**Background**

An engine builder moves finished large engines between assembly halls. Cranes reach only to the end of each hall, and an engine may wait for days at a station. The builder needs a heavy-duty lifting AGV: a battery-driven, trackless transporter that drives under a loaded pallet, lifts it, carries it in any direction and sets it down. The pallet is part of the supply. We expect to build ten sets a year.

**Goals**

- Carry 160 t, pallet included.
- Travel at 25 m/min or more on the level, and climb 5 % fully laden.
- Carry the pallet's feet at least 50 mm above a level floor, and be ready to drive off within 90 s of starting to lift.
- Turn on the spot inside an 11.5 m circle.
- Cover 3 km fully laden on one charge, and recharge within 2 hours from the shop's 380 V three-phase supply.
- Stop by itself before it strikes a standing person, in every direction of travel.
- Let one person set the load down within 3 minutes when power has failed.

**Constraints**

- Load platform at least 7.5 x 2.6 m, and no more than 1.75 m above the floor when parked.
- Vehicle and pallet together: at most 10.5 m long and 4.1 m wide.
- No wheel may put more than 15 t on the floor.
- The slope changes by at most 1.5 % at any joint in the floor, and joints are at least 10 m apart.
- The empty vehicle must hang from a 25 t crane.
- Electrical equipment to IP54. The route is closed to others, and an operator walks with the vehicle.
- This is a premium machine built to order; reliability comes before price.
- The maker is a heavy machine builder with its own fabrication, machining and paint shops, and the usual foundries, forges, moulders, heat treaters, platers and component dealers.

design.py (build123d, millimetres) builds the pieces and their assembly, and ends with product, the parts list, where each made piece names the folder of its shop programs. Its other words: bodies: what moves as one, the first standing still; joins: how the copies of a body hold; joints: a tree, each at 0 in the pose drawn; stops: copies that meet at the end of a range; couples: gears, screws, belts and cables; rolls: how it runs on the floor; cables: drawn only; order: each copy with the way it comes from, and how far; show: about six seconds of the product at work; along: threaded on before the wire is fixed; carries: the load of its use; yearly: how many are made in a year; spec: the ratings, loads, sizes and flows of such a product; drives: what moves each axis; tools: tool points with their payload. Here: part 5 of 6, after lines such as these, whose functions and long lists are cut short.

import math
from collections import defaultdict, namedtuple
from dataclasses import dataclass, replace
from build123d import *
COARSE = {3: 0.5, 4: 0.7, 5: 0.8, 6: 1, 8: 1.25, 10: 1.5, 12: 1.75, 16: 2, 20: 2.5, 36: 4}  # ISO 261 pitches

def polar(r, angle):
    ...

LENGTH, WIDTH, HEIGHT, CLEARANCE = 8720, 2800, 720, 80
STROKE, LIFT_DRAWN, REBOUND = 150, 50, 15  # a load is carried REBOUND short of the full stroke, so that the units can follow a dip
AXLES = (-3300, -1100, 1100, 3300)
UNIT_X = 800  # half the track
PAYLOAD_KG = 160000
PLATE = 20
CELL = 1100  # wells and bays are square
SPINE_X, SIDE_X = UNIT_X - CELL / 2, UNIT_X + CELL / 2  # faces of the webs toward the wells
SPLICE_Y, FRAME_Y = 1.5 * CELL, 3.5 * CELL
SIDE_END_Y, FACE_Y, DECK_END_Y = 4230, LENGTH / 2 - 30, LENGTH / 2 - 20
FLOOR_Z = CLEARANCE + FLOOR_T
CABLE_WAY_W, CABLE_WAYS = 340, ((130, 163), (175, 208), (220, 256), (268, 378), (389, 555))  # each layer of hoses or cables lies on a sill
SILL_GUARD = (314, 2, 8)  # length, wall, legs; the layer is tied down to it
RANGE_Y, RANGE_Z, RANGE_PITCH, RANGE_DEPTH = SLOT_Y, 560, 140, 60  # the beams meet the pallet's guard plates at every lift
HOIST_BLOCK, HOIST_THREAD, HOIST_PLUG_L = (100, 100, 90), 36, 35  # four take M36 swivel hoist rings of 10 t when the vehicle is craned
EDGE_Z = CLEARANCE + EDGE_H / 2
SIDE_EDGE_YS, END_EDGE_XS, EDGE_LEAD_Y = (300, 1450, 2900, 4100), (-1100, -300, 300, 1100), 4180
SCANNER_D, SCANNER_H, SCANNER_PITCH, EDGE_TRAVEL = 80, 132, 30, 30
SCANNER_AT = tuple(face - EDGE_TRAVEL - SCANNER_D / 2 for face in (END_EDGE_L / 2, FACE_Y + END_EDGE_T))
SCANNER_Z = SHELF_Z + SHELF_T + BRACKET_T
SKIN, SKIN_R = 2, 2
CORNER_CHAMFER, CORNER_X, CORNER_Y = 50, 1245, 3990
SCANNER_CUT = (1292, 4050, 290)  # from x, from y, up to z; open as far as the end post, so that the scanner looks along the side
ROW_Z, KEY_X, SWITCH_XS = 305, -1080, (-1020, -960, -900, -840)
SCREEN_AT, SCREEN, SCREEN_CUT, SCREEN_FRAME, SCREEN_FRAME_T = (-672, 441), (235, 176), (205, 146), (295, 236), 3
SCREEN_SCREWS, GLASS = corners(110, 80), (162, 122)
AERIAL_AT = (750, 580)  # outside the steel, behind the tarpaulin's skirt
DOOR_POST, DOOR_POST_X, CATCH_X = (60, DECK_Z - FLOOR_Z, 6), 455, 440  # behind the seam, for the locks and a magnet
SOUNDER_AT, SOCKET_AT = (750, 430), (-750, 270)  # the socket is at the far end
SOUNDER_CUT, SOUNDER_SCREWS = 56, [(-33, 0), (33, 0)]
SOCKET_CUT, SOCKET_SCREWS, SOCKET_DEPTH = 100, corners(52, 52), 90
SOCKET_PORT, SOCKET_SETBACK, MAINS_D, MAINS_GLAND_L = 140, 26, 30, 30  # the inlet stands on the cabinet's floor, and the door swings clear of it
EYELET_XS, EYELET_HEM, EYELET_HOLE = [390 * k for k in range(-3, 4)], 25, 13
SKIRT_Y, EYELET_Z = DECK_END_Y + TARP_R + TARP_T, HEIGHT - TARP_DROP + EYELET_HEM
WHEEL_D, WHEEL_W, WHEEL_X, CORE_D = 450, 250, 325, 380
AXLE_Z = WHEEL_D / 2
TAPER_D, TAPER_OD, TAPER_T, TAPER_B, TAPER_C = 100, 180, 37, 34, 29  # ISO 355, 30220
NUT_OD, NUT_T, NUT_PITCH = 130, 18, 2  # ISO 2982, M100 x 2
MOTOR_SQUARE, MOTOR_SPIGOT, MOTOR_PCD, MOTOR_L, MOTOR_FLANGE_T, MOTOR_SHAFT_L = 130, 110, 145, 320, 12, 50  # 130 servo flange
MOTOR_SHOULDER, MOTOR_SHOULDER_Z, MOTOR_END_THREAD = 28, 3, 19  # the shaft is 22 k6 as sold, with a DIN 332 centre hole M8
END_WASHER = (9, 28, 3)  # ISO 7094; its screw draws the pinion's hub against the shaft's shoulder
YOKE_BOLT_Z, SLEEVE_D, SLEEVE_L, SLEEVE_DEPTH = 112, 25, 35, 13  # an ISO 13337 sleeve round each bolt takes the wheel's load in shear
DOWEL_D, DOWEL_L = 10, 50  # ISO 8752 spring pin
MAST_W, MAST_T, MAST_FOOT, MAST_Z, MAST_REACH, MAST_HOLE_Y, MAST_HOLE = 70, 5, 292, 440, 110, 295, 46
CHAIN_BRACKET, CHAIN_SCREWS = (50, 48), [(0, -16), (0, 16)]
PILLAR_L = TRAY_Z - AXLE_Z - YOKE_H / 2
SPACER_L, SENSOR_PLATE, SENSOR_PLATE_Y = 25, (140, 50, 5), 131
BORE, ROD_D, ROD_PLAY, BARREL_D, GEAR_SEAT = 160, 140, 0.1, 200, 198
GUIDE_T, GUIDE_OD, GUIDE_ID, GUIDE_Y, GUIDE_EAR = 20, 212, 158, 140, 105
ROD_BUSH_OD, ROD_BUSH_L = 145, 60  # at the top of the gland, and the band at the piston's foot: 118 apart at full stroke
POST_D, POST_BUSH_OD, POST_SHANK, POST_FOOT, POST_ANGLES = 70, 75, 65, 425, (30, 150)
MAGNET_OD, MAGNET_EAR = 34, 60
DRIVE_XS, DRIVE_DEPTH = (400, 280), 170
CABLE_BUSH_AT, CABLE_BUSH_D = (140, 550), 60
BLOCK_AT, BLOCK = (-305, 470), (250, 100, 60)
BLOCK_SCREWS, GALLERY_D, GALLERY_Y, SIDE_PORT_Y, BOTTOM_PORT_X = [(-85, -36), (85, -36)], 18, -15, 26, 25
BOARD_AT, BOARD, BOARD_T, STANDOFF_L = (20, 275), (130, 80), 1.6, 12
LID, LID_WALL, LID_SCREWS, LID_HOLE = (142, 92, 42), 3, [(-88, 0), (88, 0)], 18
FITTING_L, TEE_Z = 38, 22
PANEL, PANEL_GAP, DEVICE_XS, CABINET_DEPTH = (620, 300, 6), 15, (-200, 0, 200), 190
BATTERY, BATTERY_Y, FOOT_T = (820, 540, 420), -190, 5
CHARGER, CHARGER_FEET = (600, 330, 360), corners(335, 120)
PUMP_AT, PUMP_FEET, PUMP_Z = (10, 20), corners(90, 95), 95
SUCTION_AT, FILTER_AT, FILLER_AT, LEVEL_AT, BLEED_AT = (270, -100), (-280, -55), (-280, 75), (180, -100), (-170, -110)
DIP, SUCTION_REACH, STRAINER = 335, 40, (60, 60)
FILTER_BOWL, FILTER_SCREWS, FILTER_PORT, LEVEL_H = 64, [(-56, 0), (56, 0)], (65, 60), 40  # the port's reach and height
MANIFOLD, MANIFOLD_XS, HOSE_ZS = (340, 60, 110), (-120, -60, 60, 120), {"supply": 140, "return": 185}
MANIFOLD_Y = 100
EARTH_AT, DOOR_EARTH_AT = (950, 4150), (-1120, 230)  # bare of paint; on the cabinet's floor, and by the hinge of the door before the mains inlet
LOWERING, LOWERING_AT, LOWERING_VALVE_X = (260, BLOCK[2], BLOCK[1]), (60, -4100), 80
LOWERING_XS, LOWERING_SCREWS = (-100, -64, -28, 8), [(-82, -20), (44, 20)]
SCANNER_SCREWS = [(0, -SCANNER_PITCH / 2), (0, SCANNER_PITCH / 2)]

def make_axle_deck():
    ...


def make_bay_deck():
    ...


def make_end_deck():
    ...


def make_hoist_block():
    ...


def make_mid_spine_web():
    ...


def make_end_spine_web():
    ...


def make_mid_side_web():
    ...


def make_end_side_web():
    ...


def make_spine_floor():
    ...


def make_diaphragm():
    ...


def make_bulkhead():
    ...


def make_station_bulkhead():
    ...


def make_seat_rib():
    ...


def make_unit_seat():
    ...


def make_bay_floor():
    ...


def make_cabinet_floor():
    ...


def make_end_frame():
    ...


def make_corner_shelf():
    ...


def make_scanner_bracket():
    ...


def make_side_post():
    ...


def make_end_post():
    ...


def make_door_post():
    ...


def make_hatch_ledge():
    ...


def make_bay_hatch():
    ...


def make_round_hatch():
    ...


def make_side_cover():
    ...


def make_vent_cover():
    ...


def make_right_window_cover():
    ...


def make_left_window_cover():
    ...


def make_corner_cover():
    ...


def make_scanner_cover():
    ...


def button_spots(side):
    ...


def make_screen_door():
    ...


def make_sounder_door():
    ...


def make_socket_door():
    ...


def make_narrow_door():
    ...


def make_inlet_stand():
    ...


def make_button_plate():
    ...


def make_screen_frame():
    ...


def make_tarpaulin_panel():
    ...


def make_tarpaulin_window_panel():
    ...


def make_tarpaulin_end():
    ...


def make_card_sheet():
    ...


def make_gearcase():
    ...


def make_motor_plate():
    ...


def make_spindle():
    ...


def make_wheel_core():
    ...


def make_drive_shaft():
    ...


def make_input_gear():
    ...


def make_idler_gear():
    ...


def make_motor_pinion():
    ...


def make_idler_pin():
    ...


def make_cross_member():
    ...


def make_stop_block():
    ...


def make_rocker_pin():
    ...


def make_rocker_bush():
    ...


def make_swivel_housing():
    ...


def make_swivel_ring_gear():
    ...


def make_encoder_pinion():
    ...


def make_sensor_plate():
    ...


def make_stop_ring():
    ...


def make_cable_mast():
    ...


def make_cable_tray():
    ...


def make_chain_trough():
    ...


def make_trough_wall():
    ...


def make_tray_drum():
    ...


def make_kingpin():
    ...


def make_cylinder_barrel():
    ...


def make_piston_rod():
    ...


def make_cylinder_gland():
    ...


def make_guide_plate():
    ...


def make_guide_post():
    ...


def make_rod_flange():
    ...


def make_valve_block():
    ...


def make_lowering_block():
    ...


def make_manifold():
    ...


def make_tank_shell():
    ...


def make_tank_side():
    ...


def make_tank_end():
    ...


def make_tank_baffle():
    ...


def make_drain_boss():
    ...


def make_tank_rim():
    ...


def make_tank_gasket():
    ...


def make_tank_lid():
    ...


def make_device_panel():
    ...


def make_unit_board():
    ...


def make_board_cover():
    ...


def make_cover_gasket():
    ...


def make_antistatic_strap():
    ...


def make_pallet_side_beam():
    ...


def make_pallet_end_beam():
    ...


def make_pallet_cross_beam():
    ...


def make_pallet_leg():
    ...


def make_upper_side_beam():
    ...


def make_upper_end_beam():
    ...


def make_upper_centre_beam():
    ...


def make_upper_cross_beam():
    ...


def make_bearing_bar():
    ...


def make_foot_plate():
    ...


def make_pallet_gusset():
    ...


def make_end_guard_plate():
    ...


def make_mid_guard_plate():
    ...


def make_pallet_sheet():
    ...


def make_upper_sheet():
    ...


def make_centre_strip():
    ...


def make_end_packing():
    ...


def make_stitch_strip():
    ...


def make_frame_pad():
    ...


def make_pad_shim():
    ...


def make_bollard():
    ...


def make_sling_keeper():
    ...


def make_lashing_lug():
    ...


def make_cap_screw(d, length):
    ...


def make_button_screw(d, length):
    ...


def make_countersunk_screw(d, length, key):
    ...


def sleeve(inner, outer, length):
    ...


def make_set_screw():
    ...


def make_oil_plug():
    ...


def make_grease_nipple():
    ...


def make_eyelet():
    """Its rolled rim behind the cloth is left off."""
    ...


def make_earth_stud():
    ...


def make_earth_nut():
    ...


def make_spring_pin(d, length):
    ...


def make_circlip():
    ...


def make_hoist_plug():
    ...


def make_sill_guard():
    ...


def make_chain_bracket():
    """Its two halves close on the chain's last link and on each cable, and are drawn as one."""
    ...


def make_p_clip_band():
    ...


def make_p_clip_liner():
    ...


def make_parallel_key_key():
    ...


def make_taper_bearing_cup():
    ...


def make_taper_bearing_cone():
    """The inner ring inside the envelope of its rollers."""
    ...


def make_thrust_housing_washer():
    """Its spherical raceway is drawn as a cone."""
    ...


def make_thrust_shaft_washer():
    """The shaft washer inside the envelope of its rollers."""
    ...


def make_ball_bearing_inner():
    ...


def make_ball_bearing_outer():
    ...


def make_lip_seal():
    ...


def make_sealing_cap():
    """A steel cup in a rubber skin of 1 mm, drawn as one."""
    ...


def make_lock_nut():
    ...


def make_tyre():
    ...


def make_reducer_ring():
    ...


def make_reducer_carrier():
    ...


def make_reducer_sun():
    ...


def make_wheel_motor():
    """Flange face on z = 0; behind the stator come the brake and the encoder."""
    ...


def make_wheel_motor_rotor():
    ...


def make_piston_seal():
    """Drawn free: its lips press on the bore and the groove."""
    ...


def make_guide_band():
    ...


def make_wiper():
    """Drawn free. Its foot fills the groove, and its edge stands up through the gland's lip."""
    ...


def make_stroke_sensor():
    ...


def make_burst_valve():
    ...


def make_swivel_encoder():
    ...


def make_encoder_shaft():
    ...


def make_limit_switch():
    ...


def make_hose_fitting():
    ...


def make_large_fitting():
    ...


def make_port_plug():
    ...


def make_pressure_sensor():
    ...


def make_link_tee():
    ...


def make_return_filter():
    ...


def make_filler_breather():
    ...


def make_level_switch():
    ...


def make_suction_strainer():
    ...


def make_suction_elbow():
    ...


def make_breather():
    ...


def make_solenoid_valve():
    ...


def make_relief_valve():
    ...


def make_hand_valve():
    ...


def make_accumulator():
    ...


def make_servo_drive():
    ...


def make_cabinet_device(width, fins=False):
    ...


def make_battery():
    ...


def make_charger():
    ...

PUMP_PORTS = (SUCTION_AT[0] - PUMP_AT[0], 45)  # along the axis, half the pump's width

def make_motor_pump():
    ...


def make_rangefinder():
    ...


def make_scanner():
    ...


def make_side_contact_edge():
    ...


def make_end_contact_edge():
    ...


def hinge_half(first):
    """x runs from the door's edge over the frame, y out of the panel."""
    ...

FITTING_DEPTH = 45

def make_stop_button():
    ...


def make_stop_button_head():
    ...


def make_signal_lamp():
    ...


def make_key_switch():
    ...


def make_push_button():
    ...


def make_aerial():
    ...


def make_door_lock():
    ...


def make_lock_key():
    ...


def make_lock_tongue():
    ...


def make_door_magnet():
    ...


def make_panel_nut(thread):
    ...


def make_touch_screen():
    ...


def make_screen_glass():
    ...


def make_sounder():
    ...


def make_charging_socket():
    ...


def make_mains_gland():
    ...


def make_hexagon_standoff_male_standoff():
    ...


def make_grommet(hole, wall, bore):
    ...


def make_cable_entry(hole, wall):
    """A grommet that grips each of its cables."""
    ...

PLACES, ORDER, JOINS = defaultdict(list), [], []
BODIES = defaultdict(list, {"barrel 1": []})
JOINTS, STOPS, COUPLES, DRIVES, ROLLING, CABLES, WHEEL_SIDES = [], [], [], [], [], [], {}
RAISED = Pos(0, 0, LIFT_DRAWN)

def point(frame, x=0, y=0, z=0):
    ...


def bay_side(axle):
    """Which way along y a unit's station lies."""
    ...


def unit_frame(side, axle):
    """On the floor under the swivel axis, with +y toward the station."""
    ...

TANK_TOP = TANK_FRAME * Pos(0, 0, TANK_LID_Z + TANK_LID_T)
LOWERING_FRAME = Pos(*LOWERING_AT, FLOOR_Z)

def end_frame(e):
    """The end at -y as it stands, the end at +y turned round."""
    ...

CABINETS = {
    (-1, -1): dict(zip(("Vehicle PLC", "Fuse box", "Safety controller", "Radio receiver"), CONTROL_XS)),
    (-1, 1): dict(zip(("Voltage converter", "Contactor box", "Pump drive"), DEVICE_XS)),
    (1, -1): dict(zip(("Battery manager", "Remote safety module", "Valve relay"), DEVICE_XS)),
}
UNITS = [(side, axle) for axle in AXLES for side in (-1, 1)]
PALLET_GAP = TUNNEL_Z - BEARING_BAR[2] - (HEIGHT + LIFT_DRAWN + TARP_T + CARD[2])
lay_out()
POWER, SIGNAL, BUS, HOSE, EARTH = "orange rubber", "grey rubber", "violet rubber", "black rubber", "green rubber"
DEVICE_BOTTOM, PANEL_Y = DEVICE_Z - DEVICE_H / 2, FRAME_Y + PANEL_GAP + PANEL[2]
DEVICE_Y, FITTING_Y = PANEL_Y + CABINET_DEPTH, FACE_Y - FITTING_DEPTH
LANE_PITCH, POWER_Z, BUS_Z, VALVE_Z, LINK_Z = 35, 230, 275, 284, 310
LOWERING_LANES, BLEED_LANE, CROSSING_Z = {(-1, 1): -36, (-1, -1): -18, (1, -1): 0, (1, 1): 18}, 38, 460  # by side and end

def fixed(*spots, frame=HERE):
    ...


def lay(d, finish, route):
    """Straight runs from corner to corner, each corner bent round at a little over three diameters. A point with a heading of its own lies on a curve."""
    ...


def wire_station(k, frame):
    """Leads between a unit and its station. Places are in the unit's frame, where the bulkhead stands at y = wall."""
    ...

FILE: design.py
def wire_unit(k, side, axle):
    """The trunks run in lanes along the spine, and turn into the bay by the web's window."""
    frame, toward = unit_frame(side, axle), bay_side(axle)
    here = lambda *spots: fixed(*spots, frame=frame)
    (x, end), (stop_x, stop_end) = wire_station(k, frame)
    if abs(axle) == AXLES[-1]:
        y = abs(axle) - RANGE_Y
        lay(5, SIGNAL, here((side * toward * (CELL / 2 - RANGE_DEPTH), y, RANGE_Z), (x, y, RANGE_Z), (x, y, end[0][2]), *end))
        x, y, z = BOTTOM_PORT_X - BLOCK_AT[0], CELL / 2 + BLOCK[2] / 2, BLOCK_AT[1] - BLOCK[1] / 2 - FITTING_L
        half = [(x, y, z), (x, y, LINK_Z), (x, CELL, LINK_Z)]  # the link to the unit on the bay's other wall
        lay(20, HOSE, here(*half, *[(-x, 2 * CELL - y, z) for x, y, z in half[::-1]]))
    lane = side * LANE_PITCH * (len(AXLES) - AXLES.index(axle))
    x, y = device_x("Valve relay"), 970
    row = PANEL_Y + CABINET_DEPTH / 2 - 0.55 * lane
    trunk = fixed((x, row, DEVICE_BOTTOM), (x, row, VALVE_Z), (lane, row, VALVE_Z), (lane, axle + toward * y, VALVE_Z))
    lay(5, SIGNAL, trunk + here((stop_x, y, VALVE_Z), *stop_end))
    for d, finish, source, z, y, tail in ((16, POWER, "Contactor box", POWER_Z, 910, (-DRIVE_XS[0] - 22, 620)), (10, BUS, "Fuse box", BUS_Z, 940, (-DRIVE_XS[0], 690))):
        x = device_x(source)
        row = -(PANEL_Y + CABINET_DEPTH / 2) + math.copysign(0.55, x) * lane
        lay(d, finish, fixed((x, row, DEVICE_BOTTOM), (x, row, z), (lane, row, z), (lane, axle + toward * y, z)) + here((tail[0], y, z), (*tail, z), (*tail, DEVICE_BOTTOM)))
    port_x = side * MANIFOLD_XS[2 if abs(axle) == AXLES[-1] else 3]
    port_y = MANIFOLD_Y + math.copysign(MANIFOLD[1] / 2 + FITTING_L, axle)
    for s, z, y in zip((1, -1), HOSE_ZS.values(), (850, 880)):
        tip = (-BLOCK_AT[0] + s * (BLOCK[0] / 2 + FITTING_L), CELL / 2 + BLOCK[2] / 2, BLOCK_AT[1] + SIDE_PORT_Y)
        x = tip[0] + s * 60
        lay(16, HOSE, fixed((port_x, port_y, z), (port_x, axle + toward * y, z)) + here((x, y, z), (x, y, tip[2]), (x, *tip[1:]), tip))


def device_at(name):
    return next((e, -e * (side * UNIT_X + x)) for (e, side), names in CABINETS.items() for device, x in names.items() if device == name)


def device_x(name):
    return device_at(name)[1]


TERMINALS = defaultdict(int)


def terminal(name, out=70):
    """The next free terminal on a device's front, and the corner before it."""
    (e, x), (row, column) = device_at(name), divmod(TERMINALS[name], 4)
    TERMINALS[name] += 1
    x, z = x + 28 * (column - 1.5), DEVICE_BOTTOM + 20 + 30 * row
    return [(x, e * (DEVICE_Y + out), z), (x, e * DEVICE_Y, z)]


def along_spine(d, finish, start, lane, name):
    """From start, whose last corner lies in the lane, to a device in either cabinet."""
    end = terminal(name, 120)
    lay(d, finish, fixed(*start, (lane[0], end[0][1], lane[1]), *end))

def wire_supply():
    battery_x, charger_x = UNIT_X - BATTERY[0] / 2, UNIT_X - CHARGER[0] / 2
    lay(18, POWER, fixed((-battery_x, 0, 450), (battery_x, 0, 450)))  # the two batteries lie in series
    for s in (-1, 1):
        along_spine(18, POWER, [(s * battery_x, s * 60, 400), (s * 60, s * 60, 400)], (s * 60, 400), "Contactor box")
        along_spine(6, BUS, [(s * battery_x, s * 30, 330), (s * 100, s * 30, 330)], (s * 100, 330), "Battery manager")
    for x, y in ((120, -200), (145, -225)):  # the charger's plus and minus
        along_spine(18, POWER, [(charger_x, y, 400), (x, y, 400)], (x, 400), "Contactor box")
    along_spine(6, BUS, [(charger_x, -170, 350), (70, -170, 350)], (70, 350), "Battery manager")
    x, y, z = -SOCKET_AT[0], FACE_Y - SOCKET_SETBACK - SOCKET_DEPTH, SOCKET_AT[1]
    across = y - MAINS_GLAND_L - 100
    lay(MAINS_D, HOSE, fixed((charger_x, -240, 310), (145, -240, 310), (145, FRAME_Y, 310), (145, across, 310), (x, across, z), (x, y + 12, z)))
    earth, (stud_x, stud_z) = (*EARTH_AT, FLOOR_Z + 8), DOOR_EARTH_AT
    lay(8, EARTH, fixed((x + 40, y, z), (x + 40, EARTH_AT[1], z), (*EARTH_AT, z), earth))
    slack = [(-stud_x, FACE_Y - 60, stud_z), (100 - stud_x, FACE_Y - 130, stud_z - 40), (100 - stud_x, EARTH_AT[1], FLOOR_Z + 4)]  # a bight, for the door wide open
    lay(5, EARTH, fixed((-stud_x, FACE_Y - 12, stud_z), *slack, (EARTH_AT[0] + 6.5, EARTH_AT[1], FLOOR_Z + 4)))
    start = terminal("Safety controller", 120)[::-1]
    along_spine(10, BUS, [*start, (0, start[1][1], 500)], (0, 500), "Remote safety module")

    tank = lambda x, y, z: point(TANK_TOP, x, y, z)
    (x, y), (pump_x, half) = PUMP_AT, PUMP_PORTS
    box = tank(x - 85, y - 35, 2 * PUMP_Z + 15)
    along_spine(12, POWER, [box, (box[0], 130, box[2]), (-330, 130, box[2]), (-330, 130, 425), (-120, 130, 425)], (-120, 425), "Pump drive")
    lay(30, HOSE, fixed(tank(SUCTION_AT[0], SUCTION_AT[1] + SUCTION_REACH, PUMP_Z), tank(x + pump_x, y - half, PUMP_Z)))
    outlet, tip = tank(x + pump_x, y + half, PUMP_Z), -MANIFOLD[0] / 2 - FITTING_L
    z = HOSE_ZS["supply"]
    lay(20, HOSE, fixed(outlet, (outlet[0], 460, outlet[2]), (-330, 460, outlet[2]), (-330, 460, z), (-330, MANIFOLD_Y, z), (tip, MANIFOLD_Y, z)))
    inlet, z = tank(FILTER_AT[0], FILTER_AT[1] - FILTER_PORT[0], FILTER_PORT[1]), HOSE_ZS["return"]
    lay(20, HOSE, fixed((tip, MANIFOLD_Y, z), (-330, MANIFOLD_Y, z), (-330, MANIFOLD_Y, inlet[2]), (inlet[0], MANIFOLD_Y, inlet[2]), inlet))
    level = tank(*LEVEL_AT, LEVEL_H)
    along_spine(5, SIGNAL, [level, (*level[:2], 550), (level[0], 150, 550), (-330, 150, 550), (-330, 150, 440), (-90, 150, 440)], (-90, 440), "Vehicle PLC")


def pipe_lowering():
    """A hose from each corner's link to the hand valve, and one from there to the tank. They lie on the top sills, and cross the other lanes above them."""
    def to_cabinet(d, lane, y):
        z = CABLE_WAYS[-1][0] + SILL_GUARD[1] + d / 2
        return [(lane, y, CROSSING_Z), (lane, y - 140, z), (lane, -FRAME_Y - 30, z), (lane, -FRAME_Y - 110, low)]

    low = 340
    for ((side, e), lane), port_x in zip(LOWERING_LANES.items(), LOWERING_XS):
        frame, port = unit_frame(side, e * AXLES[-1]), point(LOWERING_FRAME, port_x, 0, LOWERING[2] + FITTING_L)
        x, y, z = BOTTOM_PORT_X - BLOCK_AT[0], CELL / 2 + BLOCK[2] / 2 + FITTING_L, BLOCK_AT[1] - BLOCK[1] / 2 - TEE_Z
        in_bay = [point(frame, *spot) for spot in ((x, y, z), (x, CELL - 220, z), (x, CELL - 50, CROSSING_Z))]
        lay(12, HOSE, fixed(*in_bay, *to_cabinet(12, lane, in_bay[-1][1]), (*port[:2], low), port))
    bleed, (x, y, z) = point(TANK_TOP, *BLEED_AT, FITTING_L), point(LOWERING_FRAME, LOWERING[0] / 2 + FITTING_L, 0, LOWERING[2] / 2 + SIDE_PORT_Y)
    over_tank = [bleed, (*bleed[:2], 630), (-320, bleed[1], 630), (-320, bleed[1], CROSSING_Z)]
    lay(16, HOSE, fixed(*over_tank, *to_cabinet(16, BLEED_LANE, bleed[1]), (x + 60, y, low), (x + 60, y, z), (x, y, z)))


def wire_cabinets():
    for d, finish, source, target in (
        (10, POWER, "Contactor box", "Voltage converter"), (12, POWER, "Contactor box", "Pump drive"), (14, SIGNAL, "Voltage converter", "Fuse box"),
        (8, BUS, "Fuse box", "Vehicle PLC"), (10, SIGNAL, "Fuse box", "Safety controller"),
        (6, SIGNAL, "Safety controller", "Contactor box"), (8, BUS, "Vehicle PLC", "Pump drive"),
        (8, BUS, "Vehicle PLC", "Safety controller"), (6, BUS, "Radio receiver", "Safety controller"), (8, BUS, "Remote safety module", "Battery manager"),
        (6, SIGNAL, "Remote safety module", "Valve relay"),
    ):
        lay(d, finish, fixed(*terminal(source)[::-1], *terminal(target)))
    for e, safety, control in ((-1, "Safety controller", "Vehicle PLC"), (1, "Remote safety module", "Remote safety module")):
        at = lambda *spots: fixed(*spots, frame=end_frame(e))
        fittings = [(spot, target) for s in (-1, 1) for spot, target in zip(button_spots(s), (safety, control))] + [(SOUNDER_AT, control)]
        if e < 0:
            fittings += [(SCREEN_AT, control), ((KEY_X, ROW_Z), safety), *[((x, ROW_Z), control) for x in SWITCH_XS]]
        for (x, z), target in fittings:  # each sags, so that the door can swing
            lay(5, SIGNAL, at((x, -FITTING_Y, z), (x, 50 - FITTING_Y, z), (x, 80 - FITTING_Y, 150)) + fixed(*terminal(target, 100)))
        leads = [[(SCANNER_AT[0] - u, v - SCANNER_AT[1], SCANNER_Z + z) for u, v in (polar(SCANNER_D / 2, 45), polar(220, 45))] for z in (25, 45)]
        lay(6, SIGNAL, at(*leads[0]) + fixed(*terminal(safety, 100)))
        coax = [[(AERIAL_AT[0] + dx, y - FITTING_Y, AERIAL_AT[1] + dz) for y, dz in ((0, 0), (40, 0), (70, -330))] for dx in (-3, 3)]
        for d, finish, lead, lane, target in ((6, BUS, leads[1], -20, "Vehicle PLC"), (5, HOSE, coax[0], -35, "Vehicle PLC"), (5, HOSE, coax[1], -50, "Radio receiver")):
            end = terminal(target, 100)
            through_spine = [(lane, DEVICE_Y + 60, 500), (lane, end[0][1], 500)] * (e > 0)
            lay(d, finish, at(*lead) + fixed(*through_spine, *end))
        lay(5, SIGNAL, at((0, -FACE_Y, EDGE_Z), (0, -EDGE_LEAD_Y, EDGE_Z)) + fixed(*terminal(safety, 100)))
        for s in (-1, 1):
            lay(5, SIGNAL, at((s * (SIDE_X + PLATE), -EDGE_LEAD_Y, EDGE_Z), (s * (SIDE_X - 100), -EDGE_LEAD_Y, EDGE_Z)) + fixed(*terminal(safety, 100)))


for number, (unit_side, unit_axle) in enumerate(UNITS, 1):
    wire_unit(number, unit_side, unit_axle)
wire_supply()
pipe_lowering()
wire_cabinets()
for tie_x in (EYELET_XS[-1], WIDTH / 2 - CORNER_CHAMFER):  # the tarpaulin's tie cords
    lay(4, "white plastic", fixed((tie_x, -SKIRT_Y - 4, EYELET_Z), (WIDTH / 2 - CORNER_CHAMFER, -FACE_Y - SKIN - 4, SCANNER_CUT[2])))


def copies(piece, shape):
    return [where * shape for where in PLACES[piece]]


if __name__ == "__main__":
    assembly = Compound(children=[
        *copies("Spine floor", make_spine_floor()),  # Spine floor
        *copies("Mid spine web", make_mid_spine_web()),  # Mid spine web
        *copies("End spine web", make_end_spine_web()),  # End spine web
        *copies("Diaphragm", make_diaphragm()),  # Diaphragm
        *copies("Bay floor", make_bay_floor()),  # Bay floor
        *copies("Bulkhead", make_bulkhead()),  # Bulkhead
        *copies("Station bulkhead", make_station_bulkhead()),  # Station bulkhead
        *copies("Mid side web", make_mid_side_web()),  # Mid side web
        *copies("End side web", make_end_side_web()),  # End side web
        *copies("Seat rib", make_seat_rib()),  # Seat rib
        *copies("Unit seat", make_unit_seat()),  # Unit seat
        *copies("Cabinet floor", make_cabinet_floor()),  # Cabinet floor
        *copies("End frame", make_end_frame()),  # End frame
        *copies("Corner shelf", make_corner_shelf()),  # Corner shelf
        *copies("Scanner bracket", make_scanner_bracket()),  # Scanner bracket
        *copies("Side post", make_side_post()),  # Side post
        *copies("End post", make_end_post()),  # End post
        *copies("Door post", make_door_post()),  # Door post
        *copies("Axle deck", make_axle_deck()),  # Axle deck
        *copies("Bay deck", make_bay_deck()),  # Bay deck
        *copies("Hatch ledge", make_hatch_ledge()),  # Hatch ledge
        *copies("End deck", make_end_deck()),  # End deck
        *copies("Bay hatch", make_bay_hatch()),  # Bay hatch
        *copies("Round hatch", make_round_hatch()),  # Round hatch
        *copies("Hoist block", make_hoist_block()),  # Hoist block
        *copies("Chain trough", make_chain_trough()),  # Chain trough
        *copies("Trough wall", make_trough_wall()),  # Trough wall
        *copies("Side cover", make_side_cover()),  # Side cover
        *copies("Vent cover", make_vent_cover()),  # Vent cover
        *copies("Right window cover", make_right_window_cover()),  # Right window cover
        *copies("Left window cover", make_left_window_cover()),  # Left window cover
        *copies("Corner cover", make_corner_cover()),  # Corner cover
        *copies("Scanner cover", make_scanner_cover()),  # Scanner cover
        *copies("Screen door", make_screen_door()),  # Screen door
        *copies("Sounder door", make_sounder_door()),  # Sounder door
        *copies("Socket door", make_socket_door()),  # Socket door
        *copies("Narrow door", make_narrow_door()),  # Narrow door
        *copies("Button plate", make_button_plate()),  # Button plate
        *copies("Screen frame", make_screen_frame()),  # Screen frame
        *copies("Tarpaulin panel", make_tarpaulin_panel()),  # Tarpaulin panel
        *copies("Tarpaulin window panel", make_tarpaulin_window_panel()),  # Tarpaulin window panel
        *copies("Tarpaulin end", make_tarpaulin_end()),  # Tarpaulin end
        *copies("Card sheet", make_card_sheet()),  # Card sheet
        *copies("Gearcase", make_gearcase()),  # Gearcase
        *copies("Motor plate", make_motor_plate()),  # Motor plate
        *copies("Cross member", make_cross_member()),  # Cross member
        *copies("Swivel housing", make_swivel_housing()),  # Swivel housing
        *copies("Wheel core", make_wheel_core()),  # Wheel core
        *copies("Cylinder barrel", make_cylinder_barrel()),  # Cylinder barrel
        *copies("Kingpin", make_kingpin()),  # Kingpin
        *copies("Stop ring", make_stop_ring()),  # Stop ring
        *copies("Stop block", make_stop_block()),  # Stop block
        *copies("Guide plate", make_guide_plate()),  # Guide plate
        *copies("Rod flange", make_rod_flange()),  # Rod flange
        *copies("Spindle", make_spindle()),  # Spindle
        *copies("Rocker pin", make_rocker_pin()),  # Rocker pin
        *copies("Input gear", make_input_gear()),  # Input gear
        *copies("Idler gear", make_idler_gear()),  # Idler gear
        *copies("Motor pinion", make_motor_pinion()),  # Motor pinion
        *copies("Drive shaft", make_drive_shaft()),  # Drive shaft
        *copies("Idler pin", make_idler_pin()),  # Idler pin
        *copies("Swivel ring gear", make_swivel_ring_gear()),  # Swivel ring gear
        *copies("Piston rod", make_piston_rod()),  # Piston rod
        *copies("Guide post", make_guide_post()),  # Guide post
        *copies("Rocker bush", make_rocker_bush()),  # Rocker bush
        *copies("Cylinder gland", make_cylinder_gland()),  # Cylinder gland
        *copies("Encoder pinion", make_encoder_pinion()),  # Encoder pinion
        *copies("Sensor plate", make_sensor_plate()),  # Sensor plate
        *copies("Cable mast", make_cable_mast()),  # Cable mast
        *copies("Cable tray", make_cable_tray()),  # Cable tray
        *copies("Tray drum", make_tray_drum()),  # Tray drum
        *copies("Valve block", make_valve_block()),  # Valve block
        *copies("Manifold", make_manifold()),  # Manifold
        *copies("Device panel", make_device_panel()),  # Device panel
        *copies("Tank shell", make_tank_shell()),  # Tank shell
        *copies("Tank side", make_tank_side()),  # Tank side
        *copies("Tank end", make_tank_end()),  # Tank end
        *copies("Tank lid", make_tank_lid()),  # Tank lid
        *copies("Tank rim", make_tank_rim()),  # Tank rim
        *copies("Tank baffle", make_tank_baffle()),  # Tank baffle
        *copies("Drain boss", make_drain_boss()),  # Drain boss
        *copies("Tank gasket", make_tank_gasket()),  # Tank gasket
        *copies("Lowering block", make_lowering_block()),  # Lowering block
        *copies("Inlet stand", make_inlet_stand()),  # Inlet stand
        *copies("Unit board", make_unit_board()),  # Unit board
        *copies("Board cover", make_board_cover()),  # Board cover
        *copies("Antistatic strap", make_antistatic_strap()),  # Antistatic strap
        *copies("Cover gasket", make_cover_gasket()),  # Cover gasket
        *copies("Pallet side beam", make_pallet_side_beam()),  # Pallet side beam
        *copies("Pallet end beam", make_pallet_end_beam()),  # Pallet end beam
        *copies("Pallet cross beam", make_pallet_cross_beam()),  # Pallet cross beam
        *copies("Pallet leg", make_pallet_leg()),  # Pallet leg
        *copies("Bearing bar", make_bearing_bar()),  # Bearing bar
        *copies("Foot plate", make_foot_plate()),  # Foot plate
        *copies("Pallet gusset", make_pallet_gusset()),  # Pallet gusset
        *copies("Mid guard plate", make_mid_guard_plate()),  # Mid guard plate
        *copies("End guard plate", make_end_guard_plate()),  # End guard plate
        *copies("Bollard", make_bollard()),  # Bollard
        *copies("Sling keeper", make_sling_keeper()),  # Sling keeper
        *copies("End packing", make_end_packing()),  # End packing
        *copies("Stitch strip", make_stitch_strip()),  # Stitch strip
        *copies("Frame pad", make_frame_pad()),  # Frame pad
        *copies("Pad shim", make_pad_shim()),  # Pad shim
        *copies("Upper side beam", make_upper_side_beam()),  # Upper side beam
        *copies("Upper end beam", make_upper_end_beam()),  # Upper end beam
        *copies("Upper centre beam", make_upper_centre_beam()),  # Upper centre beam
        *copies("Upper cross beam", make_upper_cross_beam()),  # Upper cross beam
        *copies("Centre strip", make_centre_strip()),  # Centre strip
        *copies("Lashing lug", make_lashing_lug()),  # Lashing lug
        *copies("Pallet sheet", make_pallet_sheet()),  # Pallet sheet
        *copies("Upper sheet", make_upper_sheet()),  # Upper sheet
        *copies("Screw M20x80", make_cap_screw(20, 80)),  # Screw M20x80
        *copies("Screw M20x55", make_cap_screw(20, 55)),  # Screw M20x55
        *copies("Screw M16x40", make_cap_screw(16, 40)),  # Screw M16x40
        *copies("Screw M10x40", make_cap_screw(10, 40)),  # Screw M10x40
        *copies("Screw M10x16", make_cap_screw(10, 16)),  # Screw M10x16
        *copies("Screw M10x120", make_cap_screw(10, 120)),  # Screw M10x120
        *copies("Screw M8x110", make_cap_screw(8, 110)),  # Screw M8x110
        *copies("Screw M8x75", make_cap_screw(8, 75)),  # Screw M8x75
        *copies("Screw M8x35", make_cap_screw(8, 35)),  # Screw M8x35
        *copies("Screw M8x20", make_cap_screw(8, 20)),  # Screw M8x20
        *copies("Screw M8x16", make_cap_screw(8, 16)),  # Screw M8x16
        *copies("Screw M6x40", make_cap_screw(6, 40)),  # Screw M6x40
        *copies("Screw M6x30", make_cap_screw(6, 30)),  # Screw M6x30
        *copies("Screw M6x20", make_cap_screw(6, 20)),  # Screw M6x20
        *copies("Screw M6x16", make_cap_screw(6, 16)),  # Screw M6x16
        *copies("Screw M5x12", make_cap_screw(5, 12)),  # Screw M5x12
        *copies("Screw M5x8", make_cap_screw(5, 8)),  # Screw M5x8
        *copies("Screw M4x10", make_cap_screw(4, 10)),  # Screw M4x10
        *copies("Button screw M8x12", make_button_screw(8, 12)),  # Button screw M8x12
        *copies("Button screw M5x10", make_button_screw(5, 10)),  # Button screw M5x10
        *copies("Button screw M3x6", make_button_screw(3, 6)),  # Button screw M3x6
        *copies("Countersunk screw", make_countersunk_screw(10, 35, 6)),  # Countersunk screw
        *copies("Countersunk screw M6", make_countersunk_screw(6, 20, 4)),  # Countersunk screw M6
        *copies("Countersunk screw M5", make_countersunk_screw(5, 14, 3)),  # Countersunk screw M5
        *copies("Set screw", make_set_screw()),  # Set screw
        *copies("Oil plug", make_oil_plug()),  # Oil plug
        *copies("Grease nipple", make_grease_nipple()),  # Grease nipple
        *copies("Eyelet", make_eyelet()),  # Eyelet
        *copies("Earth screw", make_cap_screw(8, 12)),  # Earth screw
        *copies("Earth stud", make_earth_stud()),  # Earth stud
        *copies("Earth nut", make_earth_nut()),  # Earth nut
        *copies("Shear sleeve", make_spring_pin(SLEEVE_D, SLEEVE_L)),  # Shear sleeve
        *copies("Spring pin", make_spring_pin(DOWEL_D, DOWEL_L)),  # Spring pin
        *copies("End washer", sleeve(*END_WASHER)),  # End washer
        *copies("Circlip", make_circlip()),  # Circlip
        *copies("Hoist plug", make_hoist_plug()),  # Hoist plug
        *copies("Sill guard", make_sill_guard()),  # Sill guard
        *copies("Chain bracket", make_chain_bracket()),  # Chain bracket
        *copies("Cable clip", make_p_clip_band()),  # Cable clip
        *copies("Cable clip liner", make_p_clip_liner()),  # Cable clip liner
        *copies("Ball bearing outer ring", make_ball_bearing_outer()),  # Ball bearing outer ring
        *copies("Ball bearing inner ring", make_ball_bearing_inner()),  # Ball bearing inner ring
        *copies("Key", make_parallel_key_key()),  # Key
        *copies("Taper bearing cup", make_taper_bearing_cup()),  # Taper bearing cup
        *copies("Taper bearing cone", make_taper_bearing_cone()),  # Taper bearing cone
        *copies("Thrust bearing housing washer", make_thrust_housing_washer()),  # Thrust bearing housing washer
        *copies("Thrust bearing shaft washer", make_thrust_shaft_washer()),  # Thrust bearing shaft washer
        *copies("Lock nut", make_lock_nut()),  # Lock nut
        *copies("Lip seal", make_lip_seal()),  # Lip seal
        *copies("Sealing cap", make_sealing_cap()),  # Sealing cap
        *copies("Tyre", make_tyre()),  # Tyre
        *copies("Reducer ring", make_reducer_ring()),  # Reducer ring
        *copies("Reducer carrier", make_reducer_carrier()),  # Reducer carrier
        *copies("Reducer sun", make_reducer_sun()),  # Reducer sun
        *copies("Wheel motor", make_wheel_motor()),  # Wheel motor
        *copies("Wheel motor rotor", make_wheel_motor_rotor()),  # Wheel motor rotor
        *copies("Piston seal", make_piston_seal()),  # Piston seal
        *copies("Guide band", make_guide_band()),  # Guide band
        *copies("Wiper", make_wiper()),  # Wiper
        *copies("Rod bush", sleeve(ROD_D, ROD_BUSH_OD + 0.08, ROD_BUSH_L)),  # Rod bush
        *copies("Guide bush", sleeve(POST_D, POST_BUSH_OD + 0.08, GUIDE_T)),  # Guide bush
        *copies("Stroke sensor", make_stroke_sensor()),  # Stroke sensor
        *copies("Stroke magnet", sleeve(14, MAGNET_OD - 0.1, GUIDE_T)),  # Stroke magnet
        *copies("Breather", make_breather()),  # Breather
        *copies("Burst valve", make_burst_valve()),  # Burst valve
        *copies("Swivel encoder", make_swivel_encoder()),  # Swivel encoder
        *copies("Swivel encoder shaft", make_encoder_shaft()),  # Swivel encoder shaft
        *copies("Limit switch", make_limit_switch()),  # Limit switch
        *copies("Spacer M6", sleeve(6.4, 12, SPACER_L)),  # Spacer M6
        *copies("Spacer M8", sleeve(8.4, 18, PANEL_GAP)),  # Spacer M8
        *copies("Tray pillar", sleeve(8.4, 18, PILLAR_L)),  # Tray pillar
        *copies("Standoff", make_hexagon_standoff_male_standoff()),  # Standoff
        *copies("Mast grommet", make_cable_entry(MAST_HOLE, MAST_T)),  # Mast grommet
        *copies("Bulkhead grommet", make_cable_entry(CABLE_BUSH_D, PLATE)),  # Bulkhead grommet
        *copies("Lead grommet 5", make_grommet(LID_HOLE, LID_WALL, 5)),  # Lead grommet 5
        *copies("Lead grommet 6", make_grommet(LID_HOLE, LID_WALL, 6)),  # Lead grommet 6
        *copies("Lead grommet 8", make_grommet(LID_HOLE, LID_WALL, 8)),  # Lead grommet 8
        *copies("Blind grommet", make_grommet(LID_HOLE, LID_WALL, 0)),  # Blind grommet
        *copies("Solenoid valve", make_solenoid_valve()),  # Solenoid valve
        *copies("Spring valve", make_solenoid_valve()),  # Spring valve
        *copies("Hand valve", make_hand_valve()),  # Hand valve
        *copies("Relief valve", make_relief_valve()),  # Relief valve
        *copies("Pressure sensor", make_pressure_sensor()),  # Pressure sensor
        *copies("Accumulator", make_accumulator()),  # Accumulator
        *copies("Hose fitting", make_hose_fitting()),  # Hose fitting
        *copies("Large fitting", make_large_fitting()),  # Large fitting
        *copies("Link tee", make_link_tee()),  # Link tee
        *copies("Check fitting", make_hose_fitting()),  # Check fitting
        *copies("Port plug", make_port_plug()),  # Port plug
        *copies("Suction elbow", make_suction_elbow()),  # Suction elbow
        *copies("Return filter", make_return_filter()),  # Return filter
        *copies("Suction strainer", make_suction_strainer()),  # Suction strainer
        *copies("Filler breather", make_filler_breather()),  # Filler breather
        *copies("Level switch", make_level_switch()),  # Level switch
        *copies("Motor pump", make_motor_pump()),  # Motor pump
        *copies("Battery", make_battery()),  # Battery
        *copies("Charger", make_charger()),  # Charger
        *copies("Servo drive", make_servo_drive()),  # Servo drive
        *copies("Vehicle PLC", make_cabinet_device(200)),  # Vehicle PLC
        *copies("Fuse box", make_cabinet_device(100)),  # Fuse box
        *copies("Safety controller", make_cabinet_device(160)),  # Safety controller
        *copies("Radio receiver", make_cabinet_device(120)),  # Radio receiver
        *copies("Voltage converter", make_cabinet_device(140, fins=True)),  # Voltage converter
        *copies("Contactor box", make_cabinet_device(220)),  # Contactor box
        *copies("Pump drive", make_cabinet_device(130, fins=True)),  # Pump drive
        *copies("Battery manager", make_cabinet_device(180)),  # Battery manager
        *copies("Remote safety module", make_cabinet_device(140)),  # Remote safety module
        *copies("Valve relay", make_cabinet_device(150)),  # Valve relay
        *copies("Aerial", make_aerial()),  # Aerial
        *copies("Rangefinder", make_rangefinder()),  # Rangefinder
        *copies("Scanner", make_scanner()),  # Scanner
        *copies("Side contact edge", make_side_contact_edge()),  # Side contact edge
        *copies("End contact edge", make_end_contact_edge()),  # End contact edge
        *copies("Hinge door leaf", hinge_half(1)),  # Hinge door leaf
        *copies("Hinge frame leaf", hinge_half(0)),  # Hinge frame leaf
        *copies("Stop button", make_stop_button()),  # Stop button
        *copies("Stop button head", make_stop_button_head()),  # Stop button head
        *copies("Signal lamp", make_signal_lamp()),  # Signal lamp
        *copies("Key switch", make_key_switch()),  # Key switch
        *copies("Push button", make_push_button()),  # Push button
        *copies("Door lock", make_door_lock()),  # Door lock
        *copies("Lock tongue", make_lock_tongue()),  # Lock tongue
        *copies("Lock key", make_lock_key()),  # Lock key
        *copies("Door magnet", make_door_magnet()),  # Door magnet
        *copies("Panel nut M22", make_panel_nut(22)),  # Panel nut M22
        *copies("Panel nut M19", make_panel_nut(19)),  # Panel nut M19
        *copies("Panel nut M16", make_panel_nut(16)),  # Panel nut M16
        *copies("Touch screen", make_touch_screen()),  # Touch screen
        *copies("Screen glass", make_screen_glass()),  # Screen glass
        *copies("Sounder", make_sounder()),  # Sounder
        *copies("Charging socket", make_charging_socket()),  # Charging socket
        *copies("Mains gland", make_mains_gland()),  # Mains gland
    ])

S355, S235, DC01, C45, ALLOY = "structural steel S355", "mild steel S235", "steel DC01", "steel C45", "alloy steel 42CrMo4"
YELLOW, WHITE, GREY = "#e8b412 paint", "#dadbd5 paint", "#66686a paint"


def made(material, finish, *names):
    return {name: {"folder": name.lower().replace(" ", "_"), "material": material, "finish": finish} for name in names}


def bought(name, material, finish, grams, threads=None):
    return {"bought": name, "material": material, "finish": finish, "grams": grams, **({"threads": threads} if threads else {})}


def thread(male, d, z0, z1, pitch=None, spots=((0, 0),)):
    return [{"male": male, "d": d, "pitch": pitch or COARSE[d], "from": [x, y, z0], "to": [x, y, z1]} for x, y in spots]


THRUST_BEARING = "spherical roller thrust bearing 29320, 100 x 170 x 42, static rating 1290 kN"
REDUCER = "planetary hub reducer 28:1, 3000 N m rated, 5500 N m peak, sun splined ISO 14 6 x 26 x 30, with oil plugs"
MOTOR = "servo motor 130 flange, 5 kW, 15.9 N m, 3000 rpm, 220 V 18 A, keyed shaft 22 k6 tapped M8, with shaft seal, 24 V 16 N m spring brake and absolute encoder"
PIECES = {
    **made(S355, YELLOW, "Spine floor", "Mid spine web", "End spine web", "Diaphragm", "Bay floor", "Bulkhead", "Station bulkhead", "Mid side web", "End side web",
           "Seat rib", "Unit seat", "Cabinet floor", "End frame", "Corner shelf", "Side post", "End post", "Door post", "Axle deck", "Bay deck", "Hatch ledge",
           "End deck", "Bay hatch", "Round hatch", "Hoist block", "Chain trough", "Trough wall"),
    **made(DC01, WHITE, "Side cover", "Vent cover", "Right window cover", "Left window cover", "Corner cover", "Scanner cover", "Screen door", "Sounder door", "Socket door",
           "Narrow door", "Button plate", "Screen frame"),
    **made("fabric", "#1d4cb4 plastic", "Tarpaulin panel", "Tarpaulin window panel", "Tarpaulin end"),
    **made("card", "#cdaa82 plastic", "Card sheet"),
    **made(S355, GREY, "Gearcase", "Motor plate", "Cross member", "Swivel housing", "Wheel core", "Cylinder barrel", "Kingpin", "Stop ring", "Stop block", "Guide plate",
           "Rod flange"),
    **made(ALLOY, "steel", "Spindle", "Rocker pin"),
    **made("case-hardening steel 16MnCr5", "steel", "Input gear", "Idler gear", "Motor pinion"),
    **made(C45, "steel", "Drive shaft", "Idler pin", "Swivel ring gear"),
    **made(C45, "chrome", "Piston rod"),
    **made(ALLOY, "chrome", "Guide post"),
    **made("phosphor bronze", "bronze", "Rocker bush"),
    **made("ductile iron", "cast iron", "Cylinder gland"),
    **made("acetal (POM)", "white plastic", "Encoder pinion"),
    **made(S235, "zinc steel", "Sensor plate", "Cable mast", "Scanner bracket", "Valve block", "Manifold", "Device panel", "Lowering block", "Inlet stand"),
    **made(S235, GREY, "Tank shell", "Tank side", "Tank end", "Tank lid", "Tank rim", "Drain boss", "Cable tray", "Tray drum"),
    **made(S235, "steel", "Tank baffle"),
    **made("FR4", "green plastic", "Unit board"),
    **made("PA12", "grey plastic", "Board cover"),
    **made("rubber", "black rubber", "Antistatic strap"),
    **made("foam", "black rubber", "Cover gasket"),
    **made("rubber NBR", "black rubber", "Tank gasket"),
    **made(S355, YELLOW, "Pallet side beam", "Pallet end beam", "Pallet cross beam", "Pallet leg", "Foot plate", "Pallet gusset", "Mid guard plate", "End guard plate",
           "Bollard", "Sling keeper", "End packing", "Stitch strip", "Frame pad", "Pad shim", "Upper side beam", "Upper end beam", "Upper centre beam",
           "Upper cross beam", "Centre strip", "Lashing lug", "Bearing bar"),
    **made(S355, GREY, "Pallet sheet", "Upper sheet"),
    "Screw M20x80": {"bought": "ISO4762 M20x80"},
    "Screw M20x55": {"bought": "ISO4762 M20x55"},
    "Screw M16x40": {"bought": "ISO4762 M16x40"},
    "Screw M10x40": {"bought": "ISO4762 M10x40"},
    "Screw M10x16": {"bought": "ISO4762 M10x16"},
    "Screw M10x120": {"bought": "ISO4762 M10x120"},
    "Screw M8x110": {"bought": "ISO4762 M8x110"},
    "Screw M8x75": {"bought": "ISO4762 M8x75"},
    "Screw M8x35": {"bought": "ISO4762 M8x35"},
    "Screw M8x20": {"bought": "ISO4762 M8x20"},
    "Screw M8x16": {"bought": "ISO4762 M8x16"},
    "Screw M6x40": {"bought": "ISO4762 M6x40"},
    "Screw M6x30": {"bought": "ISO4762 M6x30"},
    "Screw M6x20": {"bought": "ISO4762 M6x20"},
    "Screw M6x16": {"bought": "ISO4762 M6x16"},
    "Screw M5x12": {"bought": "ISO4762 M5x12"},
    "Screw M5x8": {"bought": "ISO4762 M5x8"},
    "Screw M4x10": {"bought": "ISO4762 M4x10"},
    "Button screw M8x12": {"bought": "ISO7380 M8x12"},
    "Button screw M5x10": {"bought": "ISO7380 M5x10"},
    "Button screw M3x6": {"bought": "ISO7380 M3x6"},
    "Countersunk screw": {"bought": "ISO10642 M10x35"},
    "Countersunk screw M6": {"bought": "ISO10642 M6x20"},
    "Countersunk screw M5": {"bought": "ISO10642 M5x14"},
    "Set screw": {"bought": "ISO4026 M4x10"},
    "Oil plug": bought("hexagon socket plug DIN 906, taper thread M10 x 1", "steel", "zinc steel", 4, thread(True, 10, 0, -8, 1)),
    "Grease nipple": bought("grease nipple DIN 71412 A, M8 x 1", "steel", "zinc steel", 5, thread(True, 8, 0, -5.5, 1)),
    "Eyelet": bought("tarpaulin eyelet 12 mm, nickel-plated brass", "brass", "nickel", 3),
    "Earth screw": {"bought": "ISO4762 M8x12"},
    "Earth stud": {"bought": "STUD M5x12"},
    "Earth nut": {"bought": "ISO4032 M5"},
    "Shear sleeve": bought("slotted spring pin ISO 13337 25 x 35", "spring steel", "blackened steel", 39),
    "Spring pin": bought("slotted spring pin ISO 8752 10 x 50", "spring steel", "blackened steel", 19),
    "End washer": bought("extra large washer ISO 7094 M8, 9 x 28 x 3", "steel", "zinc steel", 13),
    "Circlip": bought("bore circlip DIN 472 52 x 2, groove 55 x 2.15", "spring steel", "blackened steel", 8.8),
    "Hoist plug": bought("threaded blanking plug M36 x 35 with hexagon socket", "PA6", "yellow plastic", 38, thread(True, HOIST_THREAD, 0, -HOIST_PLUG_L)),
    "Sill guard": bought("self-adhesive edge guard for 20 mm plate, with eyes for cable ties, 314 long", "rubber NBR", "black rubber", 30),
    "Chain bracket": bought("end bracket with strain relief, with its half of a multi-axis energy chain 50 x 1800, bend stop R 110", "PA6-GF30", "black plastic", 480,
                            thread(False, 6, 0, 14, spots=CHAIN_SCREWS)),
    "Cable clip": bought("P-clip 14 mm, band 12 wide, rubber-lined steel, M5", "zinc steel", "zinc steel", 6.3),
    "Cable clip liner": bought("P-clip 14 mm, band 12 wide, rubber-lined steel, M5", "rubber", "black rubber", 1.5),
    "Ball bearing outer ring": {"bought": "BEARING 6205"},

    "Ball bearing inner ring": {"bought": "BEARING 6205"},
    "Key": bought("parallel key DIN6885 A 6 x 6 x 20, steel C45", "steel C45", "bright steel", 5.29),
    "Taper bearing cup": bought("taper roller bearing 30220, 100 x 180 x 37", "bearing steel 100Cr6", "ground steel", 1204),
    "Taper bearing cone": bought("taper roller bearing 30220, 100 x 180 x 37", "bearing steel 100Cr6", "ground steel", 2446),
    "Thrust bearing housing washer": bought(THRUST_BEARING, "bearing steel 100Cr6", "ground steel", 1100),
    "Thrust bearing shaft washer": bought(THRUST_BEARING, "bearing steel 100Cr6", "ground steel", 2550),
    "Lock nut": bought("self-locking bearing nut KMK20, M100 x 2", "steel", "blackened steel", 700, thread(False, TAPER_D, 0, NUT_T, NUT_PITCH)),
    "Lip seal": bought("rotary shaft seal 150 x 180 x 15, type AS, nbr", "rubber NBR", "black rubber", 230),
    "Sealing cap": bought("end cap seal 180 x 12, steel covered with nbr", "rubber NBR", "black rubber", 260),
    "Tyre": bought("polyurethane press-on tyre 450 x 250 x 380, 95 Shore A, 14 t at 2 km/h", "polyurethane on a steel band", "#b8452a plastic", 27500),
    "Reducer ring": bought(REDUCER, "steel", "black paint", 14000),
    "Reducer carrier": bought(REDUCER, "steel", "steel", 6500),
    "Reducer sun": bought(REDUCER, "steel", "steel", 600),
    "Wheel motor": bought(MOTOR, "aluminium", "black paint", 15500),
    "Wheel motor rotor": bought(MOTOR, "steel", "steel", 5000, thread(False, 8, MOTOR_SHAFT_L, MOTOR_SHAFT_L - MOTOR_END_THREAD)),
    "Piston seal": bought("hydraulic piston seal 160 x 145 x 12, nbr with back-up ring, 400 bar", "rubber NBR", "black rubber", 45),
    "Guide band": {**bought("piston guide tape 40 x 1.5, phenolic fabric, cut from the coil", "phenolic laminate", "brown plastic", 37), "flexible": True},
    "Wiper": bought("snap-in rod wiper seal 140 x 152 x 8 / 11, polyurethane", "TPU", "blue plastic", 31),
    "Rod bush": bought("wrapped composite bush 140 x 145 x 60, for dry running", "mild steel strip with sintered bronze and PTFE lining", "tin-plated steel", 510),
    "Guide bush": bought("wrapped composite bush 70 x 75 x 20", "mild steel strip with sintered bronze and PTFE lining", "tin-plated steel", 86),
    "Stroke sensor": bought("magnetostrictive stroke sensor 150 mm, 24 V, 0 to 10 V, M18 x 1.5", "stainless steel", "stainless steel", 260, thread(True, 18, 0, -16, 1.5)),
    "Stroke magnet": bought("position ring magnet 34 x 14 x 20 in a nylon holder", "PA6", "black plastic", 35),
    "Breather": bought("sintered bronze breather plug M8", "brass", "brass", 9, thread(True, 8, 0, -8)),
    "Burst valve": bought("hose-burst valve, open both ways, shuts at 80 l/min out, 250 bar, M22 x 1.5", "steel", "zinc steel", 950, thread(True, 22, 0, -15, 1.5)),
    "Swivel encoder": bought("absolute multi-turn encoder 36 mm, CANopen, 24 V", "aluminium", "aluminium", 110, thread(True, 12, 0, -5, 1)),
    "Swivel encoder shaft": bought("absolute multi-turn encoder 36 mm, CANopen, 24 V", "stainless steel", "steel", 10),
    "Limit switch": bought("inductive proximity sensor M12 x 1, shielded for flush mounting, range 4 mm, 24 V, normally closed", "brass", "nickel", 40, thread(True, 12, 0, -9, 1)),
    "Spacer M6": bought("aluminium round spacer M6 x 25, plain, outside 12", "aluminium", "plain aluminium", 5.5),
    "Spacer M8": bought("steel spacer sleeve M8 x 15, outside 18", "steel", "zinc steel", 23),
    "Tray pillar": bought("aluminium round spacer M8 x 95, plain, outside 18", "aluminium", "plain aluminium", 51),
    "Standoff": bought("male-female hexagon standoff M3 x 12 + 6, 5.5 across flats, brass", "brass", "brass", 2.67, thread(True, 3, -0.75, -6) + thread(False, 3, STANDOFF_L, STANDOFF_L - 6)),
    "Mast grommet": bought("strain-relief grommet 46 for a 5 mm panel, for cables of 14, 14, 6 and 6", "rubber EPDM", "black rubber", 16),
    "Bulkhead grommet": bought("strain-relief grommet 60 for a 20 mm wall, for cables of 14, 14, 6 and 6", "rubber EPDM", "black rubber", 70),
    "Lead grommet 5": bought("sealing grommet 18 for a 5 mm cable and a 3 mm panel, IP67", "rubber EPDM", "black rubber", 2.5),
    "Lead grommet 6": bought("sealing grommet 18 for a 6 mm cable and a 3 mm panel, IP67", "rubber EPDM", "black rubber", 2.5),
    "Lead grommet 8": bought("sealing grommet 18 for a 8 mm cable and a 3 mm panel, IP67", "rubber EPDM", "black rubber", 2.5),
    "Blind grommet": bought("blind grommet 18 for a 3 mm panel, IP67", "rubber EPDM", "black rubber", 2.7),
    "Solenoid valve": bought("proportional cartridge poppet valve 2/2, normally shut, tight both ways, with hand override, 6 l/min, M20 x 1.5, 250 bar, solenoid 24 V 17 W", "steel", "black paint", 380, thread(True, 20, 0, -14, 1.5)),
    "Spring valve": bought("cartridge poppet valve 2/2, normally shut, tight both ways, soft shift, 40 l/min, M20 x 1.5, 250 bar, with hand override, solenoid 24 V 17 W", "steel", "black paint", 380, thread(True, 20, 0, -14, 1.5)),
    "Hand valve": bought("cartridge poppet valve 2/2, pulled open by its knob, shut by a spring, 30 l/min, M20 x 1.5, 250 bar", "steel", "red paint", 230, thread(True, 20, 0, -14, 1.5)),
    "Relief valve": bought("direct-acting cartridge relief valve, poppet type, set to 200 bar, 60 l/min, M20 x 1.5", "steel", "zinc steel", 190, thread(True, 20, 0, -14, 1.5)),
    "Pressure sensor": bought("pressure sensor 250 bar, 24 V, 0 to 10 V, M14 x 1.5", "stainless steel", "stainless steel", 90, thread(True, 14, 0, -11, 1.5)),
    "Accumulator": bought("diaphragm accumulator 2 l, 250 bar, precharged to 50, M22 x 1.5", "steel", "black paint", 6600, thread(True, 22, 0, -14, 1.5)),
    "Hose fitting": bought("hydraulic hose end DN8, M16 x 1.5, 315 bar", "steel", "zinc steel", 85, thread(True, 16, 0, -12, 1.5)),
    "Large fitting": bought("hydraulic hose end DN12, M22 x 1.5, 315 bar", "steel", "zinc steel", 140, thread(True, 22, 0, -14, 1.5)),
    "Link tee": bought("hydraulic run tee M22 x 1.5 with hose ends DN12 and DN6, 0.6 orifice in the branch, 315 bar", "steel", "zinc steel", 190, thread(True, 22, 0, -14, 1.5)),
    "Check fitting": bought("hydraulic hose end DN6 with non-return poppet, M16 x 1.5, 315 bar", "steel", "zinc steel", 90, thread(True, 16, 0, -12, 1.5)),
    "Port plug": bought("hexagon port plug M22 x 1.5 with O-ring", "steel", "zinc steel", 75, thread(True, 22, 0, -14, 1.5)),
    "Suction elbow": bought("hydraulic suction elbow DN20 with dip tube 24 x 335, M27 x 2", "steel", "zinc steel", 960, thread(True, 27, 0, -14, 2)),
    "Return filter": bought("tank-top return filter 10 micron, 60 l/min, with bypass, flange seal and drop tube", "aluminium", "aluminium", 950),
    "Suction strainer": bought("push-on suction strainer 60 x 60 for a 24 tube, 125 micron, 40 l/min", "stainless steel", "stainless steel", 160),
    "Filler breather": bought("filler cap with 10 micron breather and dipstick, 150 l/min of air, M33 x 2", "PA6", "black plastic", 110, thread(True, 33, 0, -14, 2)),
    "Level switch": bought("float level switch for oil, 235 stem, 24 V, M33 x 2, IP65", "brass", "brass", 260, thread(True, 33, 0, -14, 2)),
    "Motor pump": bought("servo motor and gear pump 7.5 kW, 220 V 27 A, IP55, 24 l/min, relief valve 200 bar", "aluminium", "black paint", 42000),
    "Battery": bought("LiFePO4 battery 153.6 V 180 Ah in a sealed case, IP67, with cell protection, thermistors, heater and fuse", "steel", "dark grey paint", 290000),
    "Charger": bought("battery charger and supply rectifier, 380 V three-phase, 60 kW, 250 to 350 V DC set by CAN, fan-cooled 700 m3/h, with 100 A breaker and residual-current trip, IP54", "steel", "light grey paint", 70000),
    "Servo drive": bought("servo drive 5 kW, 240 to 380 V DC, 45 A peak, CANopen, safe torque off, 24 V brake output, cooled through its back, IP65", "aluminium", "dark grey plastic", 3400),
    "Vehicle PLC": bought("vehicle PLC 24 V, four CAN ports, WLAN, IP65", "PC-ABS V0", "light grey plastic", 2200),
    "Fuse box": bought("24 V distributor, 60 A in, twelve electronic fuses of 2 to 6 A, with through terminals for CAN and safe torque off, IP65", "PC-ABS V0", "light grey plastic", 1100),
    "Safety controller": bought("two-channel safety controller 24 V, IP65", "PC-ABS V0", "light grey plastic", 1200),
    "Radio receiver": bought("radio remote control receiver 24 V, with stop channel, IP65", "PC-ABS V0", "light grey plastic", 1100),
    "Voltage converter": bought("DC converter 240 to 380 V in, 24 V out, 60 A, IP65", "PC-ABS V0", "light grey plastic", 4200),
    "Contactor box": bought("contactor box 400 V DC, two 300 A contactors, precharge, service switch and ten fused outlets, IP65", "PC-ABS V0", "light grey plastic", 9000),
    "Pump drive": bought("motor drive 7.5 kW, 240 to 380 V DC, safe torque off, IP65", "PC-ABS V0", "light grey plastic", 4500),
    "Battery manager": bought("battery manager 24 V, CAN, insulation monitor, IP65", "PC-ABS V0", "light grey plastic", 1500),
    "Remote safety module": bought("remote safety input and output module 24 V, IP65", "PC-ABS V0", "light grey plastic", 900),
    "Valve relay": bought("safety expansion relay 24 V, eight 6 A paths of two force-guided contacts each, with feedback contact, in an IP65 box", "PC-ABS V0", "light grey plastic", 1200),
    "Aerial": bought("low-profile dual aerial, 433 MHz and WLAN, 70 x 12, M16 stud, IP67", "ASA", "black plastic", 120, thread(True, 16, 0, -FITTING_DEPTH, 1)),
    "Rangefinder": bought("laser distance sensor 24 V, 0.05 to 5 m", "aluminium", "black plastic", 520),
    "Scanner": bought("safety laser scanner 270 degrees, 24 V, with Ethernet for its range data", "aluminium", "black plastic", 1200, thread(False, 5, 0, 10, spots=SCANNER_SCREWS)),
    "Side contact edge": bought("safety contact edge 55 x 90 on its rail, 4328 long", "rubber EPDM", "black rubber", 9500, thread(False, 6, 0, 12, spots=[(y, 0) for y in SIDE_EDGE_YS])),
    "End contact edge": bought("safety contact edge 55 x 65 on its rail, 2920 long, with live corners", "rubber EPDM", "black rubber", 5500, thread(False, 6, 0, 12, spots=[(x, 0) for x in END_EDGE_XS])),
    "Hinge door leaf": bought("continuous steel hinge 420 x 1.5, one leaf drilled", "mild steel", "#e8ae14 paint", 160),
    "Hinge frame leaf": bought("continuous steel hinge 420 x 1.5, one leaf drilled", "mild steel", "#e8ae14 paint", 220),
    "Stop button": bought("emergency stop button 22 mm, 56 mm head, twist release, 2 NC, IP65", "PA6", "black plastic", 55, thread(True, 22, 0, -FITTING_DEPTH, 1.5)),
    "Stop button head": bought("emergency stop button 22 mm, 56 mm head, twist release, 2 NC, IP65", "PA6", "red plastic", 25),
    "Signal lamp": bought("dome signal lamp 54 mm, LED, 24 V, green, IP65", "PC", "#7cc47c plastic", 45, thread(True, 22, 0, -FITTING_DEPTH, 1.5)),
    "Key switch": bought("key switch 22 mm, 2 positions, 24 V, with key, IP65", "zinc", "black plastic", 70, thread(True, 22, 0, -FITTING_DEPTH, 1.5)),
    "Push button": bought("vandal-proof push button 16 mm, 24 V, IP65", "stainless steel", "dark grey paint", 20, thread(True, 16, 0, -FITTING_DEPTH, 1)),
    "Door lock": bought("quarter-turn cabinet lock 19 mm with tongue", "zinc", "dark grey paint", 50, thread(True, 19, 0, -28, 1)),
    "Lock tongue": bought("quarter-turn cabinet lock 19 mm with tongue", "steel", "zinc steel", 25),
    "Lock key": bought("quarter-turn cabinet lock 19 mm with tongue", "steel", "dark grey paint", 12),
    "Door magnet": bought("pot magnet 16 x 20 with M6 stud, 60 N", "steel", "zinc steel", 32, thread(True, 6, 0, -DOOR_POST[2])),
    "Panel nut M22": bought("panel nut M22 x 1.5", "brass", "nickel", 7, thread(False, 22, 0, -4, 1.5)),
    "Panel nut M19": bought("panel nut M19 x 1", "brass", "nickel", 7, thread(False, 19, 0, -4, 1)),
    "Panel nut M16": bought("panel nut M16 x 1", "brass", "nickel", 7, thread(False, 16, 0, -4, 1)),
    "Touch screen": bought("touch screen 8 inch, 24 V, IP65", "PC-ABS", "#5a5c5c plastic", 1000, thread(False, 4, 0, 6.5, spots=SCREEN_SCREWS)),
    "Screen glass": bought("touch screen 8 inch, 24 V, IP65", "glass", "#5c5250 plastic", 80),
    "Sounder": bought("panel sounder 24 V, 95 dB, IP65", "ABS", "#5a5c5c plastic", 180, thread(False, 4, 0, 9.5, spots=SOUNDER_SCREWS)),
    "Charging socket": bought("appliance inlet IEC 60309 for the trailing cable, 380 V 125 A, five poles, IP67", "PA6", "red plastic", 950,
                              thread(False, 4, 0, 9.5, spots=SOCKET_SCREWS) + thread(False, 50, -SOCKET_DEPTH, 12 - SOCKET_DEPTH, 1.5)),
    "Mains gland": bought("cable gland M50 x 1.5 with strain relief, for a 30 mm cable, IP68", "PA6", "black plastic", 70, thread(True, 50, 0, -10, 1.5)),
}

NUMBERS = range(1, len(UNITS) + 1)
RIDE_LIFT = STROKE - REBOUND - LIFT_DRAWN
TRIP = 1500
UNIT_LOAD = round(9.81 * (PAYLOAD_KG + 19500) / len(UNITS), -3)
LIFT_RATED = DRIVES[0]["rated"]
FIRST_ROD = unit_frame(*UNITS[0]) * RAISED


def lifted(by):
    return {**{f"lift {k}": by for k in NUMBERS}, "pallet": max(by - PALLET_GAP, 0)}


def steered(angle):
    """Each unit's wheels roll against each other."""
    return {**{f"swivel {k}": angle for k in NUMBERS}, **{f"wheel {n}": -side * angle * WHEEL_X / AXLE_Z for n, side in WHEEL_SIDES.items()}}


product = {
    "name": "160 t knapsack lifting AGV with pallet",
    "yearly": 10,
    "pieces": PIECES,
    "bodies": dict(BODIES),
    "joins": JOINS,
    "joints": JOINTS,
    "stops": STOPS,
    "couples": COUPLES,
    "drives": DRIVES,
    "rolls": {"along": [0, -1, 0], "wheels": ROLLING},
